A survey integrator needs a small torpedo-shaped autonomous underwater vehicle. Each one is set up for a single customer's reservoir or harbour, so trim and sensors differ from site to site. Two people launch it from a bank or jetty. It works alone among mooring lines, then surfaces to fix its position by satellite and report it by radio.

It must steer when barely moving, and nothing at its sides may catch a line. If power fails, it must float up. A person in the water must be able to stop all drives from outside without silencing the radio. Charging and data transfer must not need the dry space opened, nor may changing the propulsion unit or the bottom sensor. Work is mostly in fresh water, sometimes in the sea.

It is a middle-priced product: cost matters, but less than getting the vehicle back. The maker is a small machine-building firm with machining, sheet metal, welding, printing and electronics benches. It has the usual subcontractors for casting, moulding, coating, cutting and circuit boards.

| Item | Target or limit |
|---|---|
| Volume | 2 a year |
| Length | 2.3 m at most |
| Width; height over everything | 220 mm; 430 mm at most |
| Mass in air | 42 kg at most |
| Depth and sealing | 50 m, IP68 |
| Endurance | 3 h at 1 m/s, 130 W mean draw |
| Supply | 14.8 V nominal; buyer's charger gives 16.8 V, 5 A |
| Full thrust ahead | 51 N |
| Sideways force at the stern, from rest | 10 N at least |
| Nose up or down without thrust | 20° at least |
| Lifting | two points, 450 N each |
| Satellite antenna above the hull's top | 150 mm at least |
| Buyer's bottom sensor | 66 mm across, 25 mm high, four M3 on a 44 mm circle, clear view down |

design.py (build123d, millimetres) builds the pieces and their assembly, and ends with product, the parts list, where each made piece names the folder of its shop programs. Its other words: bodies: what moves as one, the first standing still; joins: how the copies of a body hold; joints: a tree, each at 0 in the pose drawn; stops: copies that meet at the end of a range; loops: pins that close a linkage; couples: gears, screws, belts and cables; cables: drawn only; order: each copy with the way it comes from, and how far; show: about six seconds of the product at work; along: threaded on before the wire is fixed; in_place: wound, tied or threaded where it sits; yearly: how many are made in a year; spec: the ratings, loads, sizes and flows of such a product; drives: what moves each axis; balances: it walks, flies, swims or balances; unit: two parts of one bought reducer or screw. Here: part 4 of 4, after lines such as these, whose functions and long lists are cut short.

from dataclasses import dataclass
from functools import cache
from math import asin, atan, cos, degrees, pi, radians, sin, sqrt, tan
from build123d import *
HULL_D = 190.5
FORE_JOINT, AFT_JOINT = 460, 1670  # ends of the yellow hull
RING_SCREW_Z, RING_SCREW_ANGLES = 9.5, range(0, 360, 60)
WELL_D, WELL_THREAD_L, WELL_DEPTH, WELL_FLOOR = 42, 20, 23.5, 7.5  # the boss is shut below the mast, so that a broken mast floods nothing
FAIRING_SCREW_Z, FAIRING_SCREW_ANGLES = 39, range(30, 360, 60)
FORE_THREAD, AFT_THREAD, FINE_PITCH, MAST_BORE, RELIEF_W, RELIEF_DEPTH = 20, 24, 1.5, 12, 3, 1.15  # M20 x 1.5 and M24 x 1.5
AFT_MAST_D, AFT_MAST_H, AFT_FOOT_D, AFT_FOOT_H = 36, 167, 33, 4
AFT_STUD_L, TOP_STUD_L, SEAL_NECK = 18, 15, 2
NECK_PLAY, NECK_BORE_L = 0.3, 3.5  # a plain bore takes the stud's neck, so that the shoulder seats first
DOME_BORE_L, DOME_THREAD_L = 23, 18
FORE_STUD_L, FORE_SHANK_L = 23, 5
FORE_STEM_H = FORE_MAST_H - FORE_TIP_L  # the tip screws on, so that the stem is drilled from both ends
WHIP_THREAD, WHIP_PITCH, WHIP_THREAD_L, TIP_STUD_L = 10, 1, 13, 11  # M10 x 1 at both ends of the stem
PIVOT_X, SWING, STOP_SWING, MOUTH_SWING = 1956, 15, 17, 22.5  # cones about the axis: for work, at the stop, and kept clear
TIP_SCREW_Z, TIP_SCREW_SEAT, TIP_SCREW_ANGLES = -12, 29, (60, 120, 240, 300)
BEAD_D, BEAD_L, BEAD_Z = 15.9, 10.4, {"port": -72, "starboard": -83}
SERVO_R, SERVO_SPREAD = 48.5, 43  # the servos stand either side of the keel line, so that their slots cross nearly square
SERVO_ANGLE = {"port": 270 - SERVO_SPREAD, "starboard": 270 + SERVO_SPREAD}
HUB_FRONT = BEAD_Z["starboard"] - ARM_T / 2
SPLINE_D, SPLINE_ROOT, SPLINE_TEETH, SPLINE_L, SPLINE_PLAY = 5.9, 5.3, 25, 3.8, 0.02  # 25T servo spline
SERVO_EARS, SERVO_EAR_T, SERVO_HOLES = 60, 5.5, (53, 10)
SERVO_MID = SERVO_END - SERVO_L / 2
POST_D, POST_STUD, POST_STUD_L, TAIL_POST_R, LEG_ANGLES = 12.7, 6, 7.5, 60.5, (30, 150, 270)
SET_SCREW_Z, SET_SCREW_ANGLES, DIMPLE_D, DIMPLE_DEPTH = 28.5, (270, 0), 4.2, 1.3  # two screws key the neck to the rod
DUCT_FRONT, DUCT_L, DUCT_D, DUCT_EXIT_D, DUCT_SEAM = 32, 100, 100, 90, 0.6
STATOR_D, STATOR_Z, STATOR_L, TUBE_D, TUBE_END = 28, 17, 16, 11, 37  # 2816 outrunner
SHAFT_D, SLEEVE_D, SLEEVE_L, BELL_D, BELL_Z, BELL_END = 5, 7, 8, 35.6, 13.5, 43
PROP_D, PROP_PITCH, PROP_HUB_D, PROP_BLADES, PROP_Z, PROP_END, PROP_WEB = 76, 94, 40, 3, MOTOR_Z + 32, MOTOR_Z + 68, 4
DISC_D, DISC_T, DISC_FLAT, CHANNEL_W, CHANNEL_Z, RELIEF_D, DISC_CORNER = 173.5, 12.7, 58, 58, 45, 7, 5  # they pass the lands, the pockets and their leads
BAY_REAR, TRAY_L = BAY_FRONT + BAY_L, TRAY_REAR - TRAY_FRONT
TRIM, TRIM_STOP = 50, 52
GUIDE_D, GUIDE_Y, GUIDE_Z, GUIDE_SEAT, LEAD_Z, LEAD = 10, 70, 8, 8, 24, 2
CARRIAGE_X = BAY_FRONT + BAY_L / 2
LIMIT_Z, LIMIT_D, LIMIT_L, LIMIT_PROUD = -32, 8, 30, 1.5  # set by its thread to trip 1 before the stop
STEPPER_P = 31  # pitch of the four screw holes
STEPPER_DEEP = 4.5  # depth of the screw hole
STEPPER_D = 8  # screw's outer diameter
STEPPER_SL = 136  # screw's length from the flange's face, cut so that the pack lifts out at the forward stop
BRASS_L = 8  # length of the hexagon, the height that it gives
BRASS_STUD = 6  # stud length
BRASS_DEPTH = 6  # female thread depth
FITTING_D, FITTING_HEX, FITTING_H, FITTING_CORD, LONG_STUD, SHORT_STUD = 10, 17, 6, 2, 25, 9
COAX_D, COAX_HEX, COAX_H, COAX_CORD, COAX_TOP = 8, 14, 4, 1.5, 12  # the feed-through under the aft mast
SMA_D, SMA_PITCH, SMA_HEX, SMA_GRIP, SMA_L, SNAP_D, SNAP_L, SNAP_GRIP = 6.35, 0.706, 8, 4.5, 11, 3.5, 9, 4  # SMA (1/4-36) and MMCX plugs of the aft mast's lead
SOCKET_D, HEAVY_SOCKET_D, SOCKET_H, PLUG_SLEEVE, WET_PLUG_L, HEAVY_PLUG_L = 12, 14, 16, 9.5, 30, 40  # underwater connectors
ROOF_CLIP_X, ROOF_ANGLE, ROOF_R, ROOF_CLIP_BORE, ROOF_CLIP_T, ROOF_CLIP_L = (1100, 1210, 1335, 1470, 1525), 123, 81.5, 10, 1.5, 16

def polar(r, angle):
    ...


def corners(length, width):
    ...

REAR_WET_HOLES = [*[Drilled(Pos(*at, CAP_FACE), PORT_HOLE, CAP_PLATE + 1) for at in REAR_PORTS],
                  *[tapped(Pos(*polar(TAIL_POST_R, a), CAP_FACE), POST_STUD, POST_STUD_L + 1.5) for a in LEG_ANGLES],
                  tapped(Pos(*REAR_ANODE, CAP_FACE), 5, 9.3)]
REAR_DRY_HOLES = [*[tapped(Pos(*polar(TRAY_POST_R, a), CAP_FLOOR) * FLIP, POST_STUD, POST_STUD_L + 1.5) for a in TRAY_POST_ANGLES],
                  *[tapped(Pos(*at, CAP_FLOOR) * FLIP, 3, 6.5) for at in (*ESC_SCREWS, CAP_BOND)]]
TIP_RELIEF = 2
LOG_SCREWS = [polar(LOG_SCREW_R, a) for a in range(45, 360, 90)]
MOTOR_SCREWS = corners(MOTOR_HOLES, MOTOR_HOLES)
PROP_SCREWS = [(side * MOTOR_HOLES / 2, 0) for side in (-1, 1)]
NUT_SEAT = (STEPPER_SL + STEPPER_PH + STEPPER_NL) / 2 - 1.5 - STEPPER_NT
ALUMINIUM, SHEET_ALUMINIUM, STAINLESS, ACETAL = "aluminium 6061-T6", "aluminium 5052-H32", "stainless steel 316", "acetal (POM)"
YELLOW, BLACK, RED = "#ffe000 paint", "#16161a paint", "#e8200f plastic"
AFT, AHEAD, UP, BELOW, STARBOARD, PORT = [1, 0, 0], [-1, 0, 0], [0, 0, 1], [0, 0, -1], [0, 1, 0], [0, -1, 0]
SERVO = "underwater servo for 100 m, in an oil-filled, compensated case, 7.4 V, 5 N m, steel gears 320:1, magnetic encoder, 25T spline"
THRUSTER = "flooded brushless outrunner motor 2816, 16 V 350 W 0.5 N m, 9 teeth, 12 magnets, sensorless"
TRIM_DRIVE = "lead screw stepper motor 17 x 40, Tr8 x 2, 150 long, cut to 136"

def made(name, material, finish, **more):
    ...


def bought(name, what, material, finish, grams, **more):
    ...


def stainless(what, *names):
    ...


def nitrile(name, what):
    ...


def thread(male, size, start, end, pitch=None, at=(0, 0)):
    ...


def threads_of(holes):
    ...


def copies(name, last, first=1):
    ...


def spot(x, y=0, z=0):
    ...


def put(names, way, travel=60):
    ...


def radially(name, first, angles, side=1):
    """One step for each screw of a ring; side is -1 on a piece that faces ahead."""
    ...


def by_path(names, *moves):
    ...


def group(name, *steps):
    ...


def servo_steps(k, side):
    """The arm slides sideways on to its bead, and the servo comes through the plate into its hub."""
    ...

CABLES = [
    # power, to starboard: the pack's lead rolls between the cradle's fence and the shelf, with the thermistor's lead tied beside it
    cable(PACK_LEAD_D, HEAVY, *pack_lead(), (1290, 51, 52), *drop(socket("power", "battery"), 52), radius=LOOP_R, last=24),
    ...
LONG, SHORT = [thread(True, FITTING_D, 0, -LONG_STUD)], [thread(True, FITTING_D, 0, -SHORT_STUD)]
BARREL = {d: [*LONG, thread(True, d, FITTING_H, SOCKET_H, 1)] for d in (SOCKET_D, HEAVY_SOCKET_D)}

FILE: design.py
SLEEVE = {d: [thread(False, d, 0, -PLUG_SLEEVE, 1)] for d in (SOCKET_D, HEAVY_SOCKET_D)}
POST_THREAD = [thread(True, POST_STUD, -1.5, -POST_STUD_L)]
ARM_WAY = {side: [0, *polar(-1, angle)] for side, angle in SERVO_ANGLE.items()}
CENTRE, SERVO_SWING = spot(PIVOT_X), {"port": 27, "starboard": 32}

product = {
    "name": "Torpedo-shaped autonomous underwater vehicle (AUV) with vectored thruster",
    "yearly": 2,
    "balances": True,
    "pieces": {
        **made("Hull tube", ALUMINIUM, YELLOW),
        **made("Seal ring", ALUMINIUM, YELLOW),
        **made("Pocket", ALUMINIUM, BLACK),
        **made("Socket pocket", ALUMINIUM, BLACK),
        **made("Mast boss", ALUMINIUM, YELLOW, threads=[thread(False, AFT_THREAD, -NECK_BORE_L, -WELL_THREAD_L, FINE_PITCH)]),
        **made("Eye boss", ALUMINIUM, YELLOW),
        **made("Front cap", ALUMINIUM, "black anodised"),
        **made("Rear cap", ALUMINIUM, "black anodised", threads=threads_of(REAR_WET_HOLES + REAR_DRY_HOLES)),
        **made("Aft mast", ACETAL, RED, threads=[thread(True, AFT_THREAD, -SEAL_NECK - RELIEF_W, -AFT_STUD_L, FINE_PITCH),
                                                 thread(True, AFT_THREAD, AFT_MAST_H + SEAL_NECK + RELIEF_W, AFT_MAST_H + TOP_STUD_L, FINE_PITCH)]),
        **made("Mast cap", ACETAL, RED, threads=[thread(False, AFT_THREAD, NECK_BORE_L, DOME_THREAD_L, FINE_PITCH)]),
        **made("Forward mast", ACETAL, RED, threads=[thread(True, FORE_THREAD, -FORE_SHANK_L - RELIEF_W, -FORE_STUD_L, FINE_PITCH),
                                                     thread(False, WHIP_THREAD, -FORE_STUD_L, WHIP_THREAD_L - FORE_STUD_L, WHIP_PITCH),
                                                     thread(False, WHIP_THREAD, FORE_STEM_H - NECK_BORE_L, FORE_STEM_H - WHIP_THREAD_L, WHIP_PITCH)]),
        **made("Mast tip", ACETAL, RED, threads=[thread(True, WHIP_THREAD, -SEAL_NECK - TIP_RELIEF, -TIP_STUD_L, WHIP_PITCH)]),
        **made("Nose cone", "PA12", BLACK),
        **made("Upper nose half", "PA12", BLACK),
        **made("Lower nose half", "PA12", BLACK),
        **made("Upper tail half", "PA12", BLACK),
        **made("Lower tail half", "PA12", BLACK),
        **made("Log bracket", SHEET_ALUMINIUM, "aluminium"),
        **made("Tail post", STAINLESS, "stainless steel", threads=POST_THREAD),
        **made("Foam block", "foam", "#d9c98a plastic"),  # closed-cell PVC of 100 kg/m3, which crushes at four times the rated depth
        **made("Servo plate", STAINLESS, "stainless steel"),
        **made("Slotted arm", ALUMINIUM, "aluminium"),
        **made("Bead", ACETAL, "white plastic"),
        **made("Tail spider", STAINLESS, "stainless steel"),
        **made("Tail tip", ACETAL, "#16161a plastic"),
        **made("Seat plug", ACETAL, "white plastic"),
        **made("Control rod", STAINLESS, "stainless steel"),
        **made("Torque roller", ACETAL, "white plastic"),
        **made("Neck", ACETAL, "#16161a plastic"),
        **made("Duct half", "PA12", "#222226 plastic"),
        **made("Propeller", "PA12", "#222226 plastic"),
        **made("End disc", ACETAL, "white plastic"),
        **made("Bay disc", ACETAL, "white plastic"),
        **made("Rail", ALUMINIUM, "aluminium"),
        **made("Keel", "brass C360", "brass"),
        **made("Trim weight", "brass C360", "brass"),
        **made("Tray post", ALUMINIUM, "aluminium", threads=POST_THREAD),
        **made("Forward deck", SHEET_ALUMINIUM, "aluminium"),
        **made("Aft deck", SHEET_ALUMINIUM, "aluminium"),
        **made("Cradle", SHEET_ALUMINIUM, "aluminium"),
        **made("Carriage block", ACETAL, "white plastic"),
        **made("Lead shelf", "PA12", "white plastic"),
        "Shelf insert": {"bought": "INSERT M4x8"},
        **made("Lead post", "PA12", "white plastic"),
        "Lead post insert": {"bought": "INSERT M4x8"},
        **made("Rubber stop", "rubber NBR", "black rubber"),
        **made("Controller board", "FR4", "green"),
        **made("Power board", "FR4", "green"),
        **made("Leak probe", "FR4", "green"),

        **bought("Servo case", SERVO, "aluminium", "black anodised", 130, threads=[thread(False, 3, 0, -SERVO_EAR_T, at=(SERVO_MID + x, y)) for x, y in corners(*SERVO_HOLES)]),
        **bought("Servo output", SERVO, STAINLESS, "stainless steel", 5, threads=[thread(False, 3, SPLINE_L, SPLINE_L - 7)]),
        **bought("Thruster stator", THRUSTER, "epoxy-coated steel and copper", "black paint", 90, threads=[thread(False, 3, 0, 7, at=at) for at in MOTOR_SCREWS]),
        **bought("Thruster sleeve bearing", THRUSTER, ACETAL, "white plastic", 0.3),
        **bought("Thruster rotor", THRUSTER, STAINLESS, "stainless steel", 75, threads=[thread(False, 3, BELL_END, TUBE_END + 1.1, at=at) for at in PROP_SCREWS]),
        **bought("Trim stepper", TRIM_DRIVE, "die-cast aluminium", "aluminium", 54, threads=[thread(False, 3, 0, -STEPPER_DEEP, at=at) for at in corners(STEPPER_P, STEPPER_P)]),
        **bought("Trim stepper stator", TRIM_DRIVE, "laminated steel", "black paint", 220),
        **bought("Trim lead screw", TRIM_DRIVE, "stainless steel 304", "rolled steel", 51, threads=[thread(True, STEPPER_D, 3, STEPPER_SL, LEAD)]),
        **bought("Trim nut", TRIM_DRIVE, "brass", "brass", 14, threads=[thread(False, STEPPER_D, NUT_SEAT - 10, NUT_SEAT + 5, LEAD)]),
        **bought("Guide shaft", "ground linear shaft 10 h6, cut to length", "hardened shaft steel", "chrome", 288),
        **bought("Carriage bush", "flanged plain bush 10 x 12 x 15, flange 18, plastic", "filled pa6 with solid lubricant", "dark grey plastic", 0.96),
        **bought("Limit switch", "inductive limit switch M8 x 1, 2 mm, NPN, 5 V", "brass", "nickel", 9, threads=[thread(True, LIMIT_D, 0, -LIMIT_L, 1)]),
        **bought("Battery", "lithium-ion battery pack 14.8 V 50 Ah, with self-resetting 80 A protection board, fuse box, fine-stranded silicone lead, thermistor lead, keyed XT60 plug and handle",
                 "cells in shrink sleeve", "#2a62c4 plastic", 5000),
        **bought("Pack fuse", "low-profile cartridge fuse 50 A, 58 V", "PA6", "#c0281e plastic", 4),
        **bought("Battery strap", "hook-and-loop cinch strap 20 wide", "fabric", "black plastic", 8),
        **bought("Computer", "single-board computer 5 V 8 W with heat sink", "FR4", "#1d6b3a plastic", 60),
        **bought("Satellite receiver", "GNSS receiver module 5 V 0.4 W with antenna socket", "FR4", "#1c4fa0 plastic", 14),
        **bought("Radio modem", "radio modem module 433 MHz, 5 V 1 W, with antenna socket", "FR4", "#1c4fa0 plastic", 20),
        **bought("Attitude unit", "attitude and heading unit with compass and barometer, 5 V 0.5 W", "aluminium", "#e07818 paint", 50),
        **bought("Drive contactor", "sealed power relay 60 A, coil 12 to 18 V 2 W", "PBT", "black plastic", 110),
        **bought("Servo converter", "DC-DC converter module, 7.4 V 15 A, two outputs", "aluminium", "#1c4fa0 paint", 65),
        **bought("Servo fuse", "blade fuse holder with a 10 A fuse", "PBT", "black plastic", 15),
        **bought("Speed controller", "brushless speed controller module 40 A, 7 to 26 V, reversing, rpm output, on heat spreader", "aluminium", "#1c4fa0 paint", 45),
        **bought("Doppler log", "Doppler velocity log sensor, 300 m, 10 to 30 V 3 W", "potted resin", "#1c2f55 plastic", 170, threads=[thread(False, 3, 0, -7, at=at) for at in LOG_SCREWS]),
        **bought("Depth sensor", "depth sensor 30 bar, I2C, 5 V, M10 bulkhead", STAINLESS, "stainless steel", 24, threads=LONG),
        **bought("Relief valve", "pressure relief valve M10, opens outward at 0.3 bar, 300 m, takes a vacuum pump's adapter", "aluminium", "black anodised", 14, threads=LONG),
        **bought("Wet socket", "underwater bulkhead socket M10, keyed, 4 pins, 8 A, 300 m, with leads", STAINLESS, "stainless steel", 22, threads=BARREL[SOCKET_D]),
        **bought("Wet plug", "underwater cable plug, keyed, 4 pins, 8 A, 300 m, with locking sleeve", "polyurethane", "black plastic", 7, threads=SLEEVE[SOCKET_D]),
        **bought("Antenna socket", "underwater coaxial bulkhead socket M10, 300 m, with lead", STAINLESS, "stainless steel", 22, threads=BARREL[SOCKET_D]),
        **bought("Antenna plug", "underwater coaxial cable plug, 300 m, with locking sleeve", "polyurethane", "black plastic", 7, threads=SLEEVE[SOCKET_D]),
        **bought("Thruster socket", "underwater bulkhead socket M10, keyed, 3 pins, 32 A, 300 m, with leads", STAINLESS, "stainless steel", 26, threads=BARREL[HEAVY_SOCKET_D]),
        **bought("Thruster plug", "rewirable underwater cable plug, keyed, 3 pins, 32 A, 100 m, with gland and locking sleeve", "PBT", "black plastic", 14,
                 threads=SLEEVE[HEAVY_SOCKET_D]),
        **bought("Coaxial feed-through", "hermetic SMA bulkhead feed-through M8 x 1, 20 bar open face", STAINLESS, "stainless steel", 9,
                 threads=[thread(True, COAX_D, 0, -SHORT_STUD, 1), thread(True, SMA_D, COAX_TOP - SMA_GRIP - 1, COAX_TOP, SMA_PITCH)]),
        **bought("Mast lead plug", "SMA plug, on 300 of 1.13 coaxial lead", "brass", "gold", 3, threads=[thread(False, SMA_D, 0, -SMA_GRIP, SMA_PITCH)]),
        **bought("Mast lead snap plug", "MMCX snap-on plug for 1.13 coaxial lead", "brass", "gold", 0.5),
        **bought("Bond terminal", "bare crimp ring terminal M3, 0.5-1.5 mm2", "copper, tinned", "tin", 0.42),
        **bought("Lead plug", "keyed in-line plug and socket, 8 across, 4 pins or coaxial", "PBT", "black plastic", 3),
        **bought("Roof clip", "self-adhesive cable clip, 10 mm", "PA6", "white plastic", 1.4),
        **bought("Battery lead clip", "nylon P-clip 8 mm, 10 wide, M4, black", "pa6", "black plastic", 0.75, flexible=True),
        **bought("Cable tie", "cable tie 3.6 x 140, nylon, 180 N", "pa66", "natural white nylon", 0.71, flexible=True),
        **bought("Bulkhead socket", "underwater bulkhead socket M10, hard-anodised aluminium shell, 8 pins, 5 A, with sealing cap", "aluminium", "black anodised", 12, threads=SHORT),
        **bought("Power switch", "underwater latching push switch M10, 5 A, 100 m", "aluminium", "black paint", 12, threads=SHORT),
        **bought("Magnetic key switch", "underwater reed stop switch M10, 3 A, with its magnetic key on a pull loop", "aluminium", "black paint", 12, threads=SHORT),
        **bought("Satellite antenna", "active GNSS patch antenna, 21 across, with MMCX socket", "ceramic", "#d8d0c0 plastic", 7),
        **bought("Radio antenna", "helical antenna 433 MHz, 160 long, with potted foot M10 x 1", "potted resin", "black plastic", 16, threads=[thread(True, WHIP_THREAD, 0, 10, WHIP_PITCH)]),
        **bought("Vacuum plug", "screw plug DIN908 M10x1, stainless A4, hexagon socket 5", STAINLESS, "stainless steel", 7.3, threads=[thread(True, 10, -1.5, -8, 1)]),
        **bought("Vacuum plug seal", "bonded seal M10, 10.7 x 16 x 1.5, nitrile, 400 bar", STAINLESS, "stainless steel", 1),
        **bought("Arm screw with thread lock", "flanged button head screw M3 x 20, stainless A4", STAINLESS, "stainless steel", 1.3, threads=[thread(True, 3, 0, -20)]),
        **bought("Cable grommet", "rubber sleeve grommet for 6 mm cable, 7 mm hole", "rubber CR", "black rubber", 0.2),
        **bought("Anode", "sacrificial aluminium-indium disc anode 26 x 12, for fresh and salt water", "aluminium", "aluminium", 17),
        **bought("Lifting eye", "eye bolt DIN580 M8, 140 kg, stainless A4", STAINLESS, "stainless steel", 47, threads=[thread(True, 8, 0, -13)]),  # set in barrier paste
        **bought("Standoff", "male-female hexagon standoff M3 x 8 + 6, 5.5 across flats, brass", "brass", "brass", 1.78,
                 threads=[thread(True, 3, -0.75, -BRASS_STUD), thread(False, 3, BRASS_L, BRASS_L - BRASS_DEPTH)]),
        **nitrile("Cap O-ring", "ORING 172x3.5"),
        **nitrile("Fitting O-ring", "ORING 10x2"),
        **nitrile("Forward mast O-ring", "ORING 10x2"),
        **nitrile("Feed-through O-ring", "ORING 8x1.5"),
        **nitrile("Mast foot O-ring", "ORING 24x2"),
        **nitrile("Mast cap O-ring", "ORING 24x2"),
        **stainless("ISO4762 M3x6", "Board screw", "Unit screw", "Bond screw with thread lock"),
        **stainless("ISO4762 M3x8", "Servo screw with thread lock", "Log screw", "Propeller screw with thread lock", "Probe screw", "Speed controller screw"),
        **stainless("ISO4762 M3x10", "Seat screw"),
        **stainless("ISO4762 M3x16", "Stepper screw with thread lock"),
        **stainless("ISO4762 M3x30", "Motor screw with thread lock"),
        "Target screw": {"bought": "ISO4017 M5x12", "finish": "zinc steel"},
        **stainless("ISO4762 M4x16", "Spider screw with thread lock"),
        **stainless("ISO4762 M4x20", "Tray screw with thread lock", "Shelf screw", "Lead post screw"),
        **stainless("ISO4762 M5x10", "Bracket screw"),
        **stainless("ISO4762 M5x20", "Anode screw"),
        **stainless("ISO10642 M4x12", "Fairing screw"),
        **stainless("ISO10642 M4x25", "Rail screw"),
        **stainless("ISO10642 M5x16", "Cap screw"),
        **stainless("ISO10642 M5x25", "Keel screw", "Weight screw"),
        **stainless("ISO7380 M3x10", "Tip screw", "Bush keeper screw"),
        **stainless("ISO7380 M3x12", "Nut screw"),
        **stainless("ISO7380 M4x12", "Deck screw with thread lock", "Cradle screw", "Clip screw"),
        **stainless("ISO4026 M4x12", "Neck set screw with nylon patch"),
        **stainless("TAPPING 2.2x9.5", "Duct screw"),
        **stainless("ISO2338 4x10", "Torque pin"),
        **stainless("ISO4035 M8x1", "Limit switch nut"),
        **stainless("ISO4035 M10", "Fitting nut"),
        **stainless("ISO4035 M20x1.5", "Mast nut"),
    },
    "bodies": {
        "hull": ["Hull tube-1"],
        "roller": ["Torque roller-1"],
        "thruster": ["Control rod-1", "Cable grommet-1", "Torque pin-1", "Neck-1", *copies("Neck set screw with nylon patch", 2),
                     *copies("Duct half", 2), *copies("Duct screw", 4), *copies("Motor screw with thread lock", 4), "Thruster stator-1", *copies("Thruster sleeve bearing", 2)],
        "propeller": ["Thruster rotor-1", "Propeller-1", *copies("Propeller screw with thread lock", 2)],
        **{f"{side} arm": [f"{name}-{k}" for name in ("Slotted arm", "Servo output", "Arm screw with thread lock")] for k, side in enumerate(BEAD_Z, 1)},
        **{f"{side} bead": [f"Bead-{k}"] for k, side in enumerate(BEAD_Z, 1)},
        "carriage": ["Cradle-1", *copies("Carriage block", 2), *copies("Carriage bush", 4), *copies("Bush keeper screw", 4), *copies("Cradle screw", 8),
                     *copies("Target screw", 2), "Battery-1", "Pack fuse-1", *copies("Battery strap", 2), "Trim nut-1", *copies("Nut screw", 4)],
        "lead screw": ["Trim lead screw-1"],
    },
    "joins": [
        *[[name, "Hull tube-1", "weld"] for name in ("Socket pocket-1", "Pocket-1", "Mast boss-1", "Eye boss-1")],  # TIG, dressed flush
        *[[name, "Hull tube-1", "weld"] for name in copies("Seal ring", 2)],  # TIG, right through and in opposed quarters, with a chill plug in the seal bore; leak-tested
        *[[name, "Hull tube-1", "glue"] for name in copies("Roof clip", len(ROOF_CLIP_X))],
        ["Upper nose half-1", "Lower nose half-1", "glue"],
        ["Nose cone-1", "Upper nose half-1", "glue"],
        ["Nose cone-1", "Lower nose half-1", "glue"],
        ["Foam block-1", "Rear cap-1", "glue"],
        ["Foam block-2", "Foam block-1", "glue"],
        ["Cable grommet-1", "Control rod-1", "press"],
        ["Mast lead snap plug-1", "Satellite antenna-1", "press"],  # it sits in sprung contacts, which are not drawn
        ["Pack fuse-1", "Battery-1", "press"],  # likewise
        ["Torque pin-1", "Control rod-1", "press"],
        *[[name, "Lead shelf-1", "press"] for name in copies("Shelf insert", 3)],  # set hot
        *[[f"Lead post insert-{k}", f"Lead post-{k}", "press"] for k in (1, 2)],  # set hot
        *[[f"Cable tie-{k}", f"Lead post-{k}", "tie"] for k in (1, 2)],
        *[[f"Carriage bush-{k + 1}", f"Carriage block-{k // 2 + 1}", "press"] for k in range(4)],  # sold oversize, drawn as fitted
        *[[f"Rubber stop-{k + 1}", f"Guide shaft-{shaft}", "press"] for k, shaft in enumerate((1, 2, 2, 1))],
        *[[strap, "Cradle-1", "tie"] for strap in copies("Battery strap", 2)],  # cinched round cradle and pack
    ],

    "joints": [
        # The ball is given as two hinges through its roller. Both together swing within a cone of SWING, not a square
        {"name": "pitch", "type": "hinge", "on": "hull", "moves": "roller", "at": CENTRE, "axis": STARBOARD, "range": [-SWING, SWING]},
        {"name": "yaw", "type": "hinge", "on": "roller", "moves": "thruster", "at": CENTRE, "axis": UP, "range": [-SWING, SWING]},
        {"name": "propeller", "type": "hinge", "on": "thruster", "moves": "propeller", "at": spot(PIVOT_X + PROP_Z), "axis": AHEAD},
        *[{"name": f"{side} servo", "type": "hinge", "on": "hull", "moves": f"{side} arm", "at": spot(PIVOT_X + HUB_FRONT, *polar(SERVO_R, angle)),
           "axis": AFT, "range": [-SERVO_SWING[side], SERVO_SWING[side]]} for side, angle in SERVO_ANGLE.items()],
        *[{"name": f"{side} bead", "type": "slide", "on": "thruster", "moves": f"{side} bead", "at": spot(PIVOT_X + z), "axis": AHEAD, "range": [0, 4]}
          for side, z in BEAD_Z.items()],
        {"name": "trim", "type": "slide", "on": "hull", "moves": "carriage", "at": spot(CARRIAGE_X, 0, GUIDE_Z), "axis": AFT, "range": [-TRIM_STOP, TRIM_STOP]},
        {"name": "lead screw", "type": "hinge", "on": "hull", "moves": "lead screw", "at": spot(BAY_REAR + DISC_T, 0, LEAD_Z), "axis": AFT},
    ],
    "stops": [{"joint": "trim", "at": -TRIM_STOP, "between": ["Carriage block-1", "Rubber stop-2"]},
              {"joint": "trim", "at": TRIM_STOP, "between": ["Carriage block-2", "Rubber stop-4"]}],
    "loops": [{"between": [f"{side} arm", f"{side} bead"], "type": "slot", "at": spot(PIVOT_X + z), "axis": AFT, "along": ARM_WAY[side]} for side, z in BEAD_Z.items()],
    "couples": [{"follows": "lead screw", "drive": "trim", "ratio": -360 / LEAD, "between": ["Trim lead screw-1", "Trim nut-1"], "unit": True}],
    "drives": [
        # The servos are a differential: against each other they pitch the thruster, together they yaw it, and the peak is their stall at mid-travel.
        # Both work each axis, though one is named for each
        {"joint": "pitch", "by": ["Servo case-1", "Servo output-1"], "rated": 3, "peak": 8, "speed": 60, "with": "yaw"},
        {"joint": "yaw", "by": ["Servo case-2", "Servo output-2"], "rated": 3, "peak": 8, "speed": 60, "with": "pitch"},
        {"joint": "propeller", "by": ["Thruster stator-1", "Thruster rotor-1"], "rated": 0.45, "peak": 0.7, "speed": 22800},
        {"joint": "trim", "by": ["Trim stepper-1", "Trim lead screw-1"], "rated": 50, "peak": 200, "speed": 5},
    ],
    "cables": CABLES,
    "order": [
        put("Hull tube-1", UP),
        put(["Socket pocket-1", "Pocket-1", "Mast boss-1", "Eye boss-1"], UP),
        put("Seal ring-1", AHEAD), put("Seal ring-2", AFT),
        *[by_path(f"Roof clip-{k}", (0, *polar(-10, ROOF_ANGLE)), (AFT_JOINT + 20 - x, 0, 0)) for k, x in enumerate(ROOF_CLIP_X, 1)],
        put([*copies("Fitting O-ring", 3), "Feed-through O-ring-1", "Mast foot O-ring-1", "Lifting eye-2"], UP),
        put(["Bulkhead socket-1", "Power switch-1", "Magnetic key switch-1", "Coaxial feed-through-1"], UP),
        put("Bond terminal-1", AFT, 280), put("Bond screw with thread lock-1", AFT, 280),
        put("Mast lead plug-1", UP), put("Aft mast-1", UP),  # the lead's free end comes up through the mast, and is plugged in above it
        group("satellite antenna", put("Satellite antenna-1", UP), put("Mast lead snap plug-1", BELOW)),
        put("@satellite antenna", UP), put("Mast cap O-ring-1", UP), put("Mast cap-1", UP),

        group("carriage",
              put("Cradle-1", UP), put(copies("Carriage block", 2), UP, 120),
              put(copies("Cradle screw", 4), PORT), put(copies("Cradle screw", 8, 5), STARBOARD),
              put(copies("Carriage bush", 2), AFT), put(copies("Bush keeper screw", 2), AFT), put("Target screw-1", AHEAD),
              put(copies("Carriage bush", 4, 3), AHEAD), put(copies("Bush keeper screw", 4, 3), AHEAD), put("Target screw-2", AFT),
              put("Trim nut-1", AFT), put(copies("Nut screw", 4), AFT), put("Battery-1", UP, 120), put("Pack fuse-1", UP),
              {"put": copies("Battery strap", 2), "in_place": "tied"}),
        group("shelf", put("Lead shelf-1", UP), put(copies("Shelf insert", 2), BELOW), put("Shelf insert-3", UP)),
        *[group(f"lead post {k}", put(f"Lead post-{k}", UP), put(f"Lead post insert-{k}", BELOW)) for k in (1, 2)],
        group("tray",
              put("Bay disc-2", UP), put(["Trim stepper-1", "Trim stepper stator-1", "Trim lead screw-1"], AFT, 170), put(copies("Stepper screw with thread lock", 4), AHEAD),
              put("Limit switch-2", AFT), put("Limit switch nut-2", AFT),
              put(copies("Guide shaft", 2), AHEAD), put(copies("Rubber stop", 4, 3), AHEAD, 470),
              put("@carriage", AHEAD, 420),
              put(copies("Rubber stop", 2), AHEAD), put("Bay disc-1", AHEAD), put("Limit switch-1", AHEAD), put("Limit switch nut-1", AHEAD),
              put("Keel-1", BELOW), put(copies("End disc", 2), UP), put(copies("Keel screw", 8), BELOW),
              put(copies("Trim weight", 2), PORT, 120), put(copies("Weight screw", 4), BELOW),
              put("Rail-1", STARBOARD), put(copies("Rail screw", 4), STARBOARD), put("Rail-2", PORT), put(copies("Rail screw", 8, 5), PORT),
              put("@shelf", STARBOARD), put(copies("Shelf screw", 2), BELOW),
              put("@lead post 1", PORT), put("Lead post screw-1", BELOW), put("@lead post 2", PORT), put("Lead post screw-2", BELOW),
              put("Forward deck-1", UP, 100), put("Aft deck-1", PORT, 180),
              put(copies("Deck screw with thread lock", 10), UP), put(copies("Standoff", 20), UP),
              put(["Controller board-1", "Power board-1", "Computer-1", "Satellite receiver-1", "Radio modem-1", "Attitude unit-1",
                   "Drive contactor-1", "Servo converter-1", "Servo fuse-1", "Battery lead clip-1"], UP, 100),
              put([*copies("Board screw", 20), *copies("Unit screw", 8), "Clip screw-1"], UP),
              put("Leak probe-1", AHEAD), put(copies("Probe screw", 2), AHEAD), put("Leak probe-2", AFT), put(copies("Probe screw", 4, 3), AFT),
              {"put": copies("Cable tie", 2), "in_place": "tied"}),
        group("stern",
              put("Rear cap-1", UP), put("Cap O-ring-3", AHEAD), put("Cap O-ring-4", AHEAD),
              put(copies("Fitting O-ring", 10, 8), AFT), put(["Thruster socket-1", *copies("Wet socket", 3, 2)], AFT),
              put([*copies("Fitting nut", 7, 5), "Speed controller-1"], AHEAD, 80), put(copies("Speed controller screw", 2), AHEAD, 80),
              put("Bond terminal-2", AHEAD, 80), put("Bond screw with thread lock-2", AHEAD, 80),
              put(copies("Tray post", 4), AHEAD, 80), put("@tray", AHEAD), put(copies("Tray screw with thread lock", 4), AHEAD, 25),
              put(copies("Lead plug", 9, 4), UP)),
        put("@stern", AFT, 1200), *radially("Cap screw", 7, RING_SCREW_ANGLES, -1),
        group("log", put("Log bracket-1", UP), put("Doppler log-1", BELOW), put(copies("Log screw", 4), UP)),
        group("bow",
              put("Front cap-1", UP), put("Cap O-ring-1", AFT), put("Cap O-ring-2", AFT),
              put(copies("Fitting O-ring", 7, 4), AHEAD), put(["Wet socket-1", "Antenna socket-1", "Depth sensor-1", "Relief valve-1"], AHEAD),
              put(copies("Fitting nut", 4), AFT, 80), put(copies("Lead plug", 3), AFT, 80), put("Anode-1", AHEAD), put("Anode screw-1", AHEAD),
              put("@log", AHEAD), put(copies("Bracket screw", 2), AHEAD, 100), put("Wet plug-1", AHEAD), put("Lifting eye-1", UP)),
        put("@bow", AHEAD), *radially("Cap screw", 1, RING_SCREW_ANGLES),
        put("Vacuum plug seal-1", UP), put("Vacuum plug-1", UP),

        put("Anode-2", AFT), put("Anode screw-2", AFT), put(copies("Tail post", 3), AFT),
        put("Foam block-1", AFT, 160), put("Foam block-2", AFT, 160),
        put("Servo plate-1", AFT),
        group("rod", put("Control rod-1", UP), put("Torque pin-1", BELOW), put("Torque roller-1", BELOW)),
        group("seat", put("Tail tip-1", UP), put("@rod", AHEAD, 70), put("Seat plug-1", AHEAD, 110), put("Tail spider-1", AHEAD, 110),
              put(copies("Seat screw", 3), AHEAD, 100), put("Bead-1", AHEAD), put("Bead-2", AHEAD), put("Cable grommet-1", AHEAD)),
        put("@seat", AFT), put(copies("Spider screw with thread lock", 3), AFT),
        *servo_steps(2, "starboard"), *servo_steps(1, "port"),
        group("thruster",
              put(["Thruster stator-1", *copies("Thruster sleeve bearing", 2), "Thruster rotor-1"], UP),
              put("Duct half-1", UP), put("Duct half-2", BELOW), put(copies("Duct screw", 2), UP), put(copies("Duct screw", 4, 3), BELOW),
              put("Neck-1", AHEAD), put(copies("Motor screw with thread lock", 4), AHEAD), put("Propeller-1", AFT, 90), put(copies("Propeller screw with thread lock", 2), AFT)),
        put("@thruster", AFT), *radially("Neck set screw with nylon patch", 1, SET_SCREW_ANGLES),
        by_path("Thruster plug-1", (12, 0, 0), (0, -120, 0)), by_path("Wet plug-2", (12, 0, 0), (0, -80, 0)), by_path("Wet plug-3", (12, 0, 0), (0, 80, 0)),
        put("Upper tail half-1", UP, 110), put("Lower tail half-1", BELOW, 110),
        *radially("Fairing screw", 7, FAIRING_SCREW_ANGLES), *radially("Tip screw", 1, TIP_SCREW_ANGLES),
        group("forward mast", put("Forward mast-1", UP), put("Forward mast O-ring-1", BELOW), put("Radio antenna-1", BELOW, 180),
              put("Forward mast O-ring-2", UP), put("Mast tip-1", UP)),
        group("nose", put("Upper nose half-1", UP), put("@forward mast", UP), put("Mast nut-1", BELOW, 30), put("Lower nose half-1", BELOW),
              put("Nose cone-1", AHEAD)),
        put("Antenna plug-1", AHEAD), put("@nose", AHEAD, 130), *radially("Fairing screw", 1, FAIRING_SCREW_ANGLES, -1),
    ],
    "show": [{"move": {"propeller": 540 * (k + 1), "yaw": yaw, "pitch": pitch, "trim": trim}, "seconds": 1.1}
             for k, (yaw, pitch, trim) in enumerate([(0, 0, 0), (SWING, 0, 0), (-SWING, 0, 0), (0, SWING, -TRIM), (0, -SWING, TRIM), (0, 0, 0)])],
    "spec": {"grams": 38000,  # an estimate: the fresh water that it displaces, less a small reserve
             "size": [PIVOT_X + DUCT_FRONT + DUCT_L, HULL_D, None], "volts": 14.8, "watts": 130, "run_hours": 3, "ip": 68, "depth_m": 50,
             "loads": [{"on": "Propeller-1", "newtons": 51, "way": AHEAD}, *[{"on": eye, "newtons": 450, "way": UP} for eye in copies("Lifting eye", 2)]]},
}
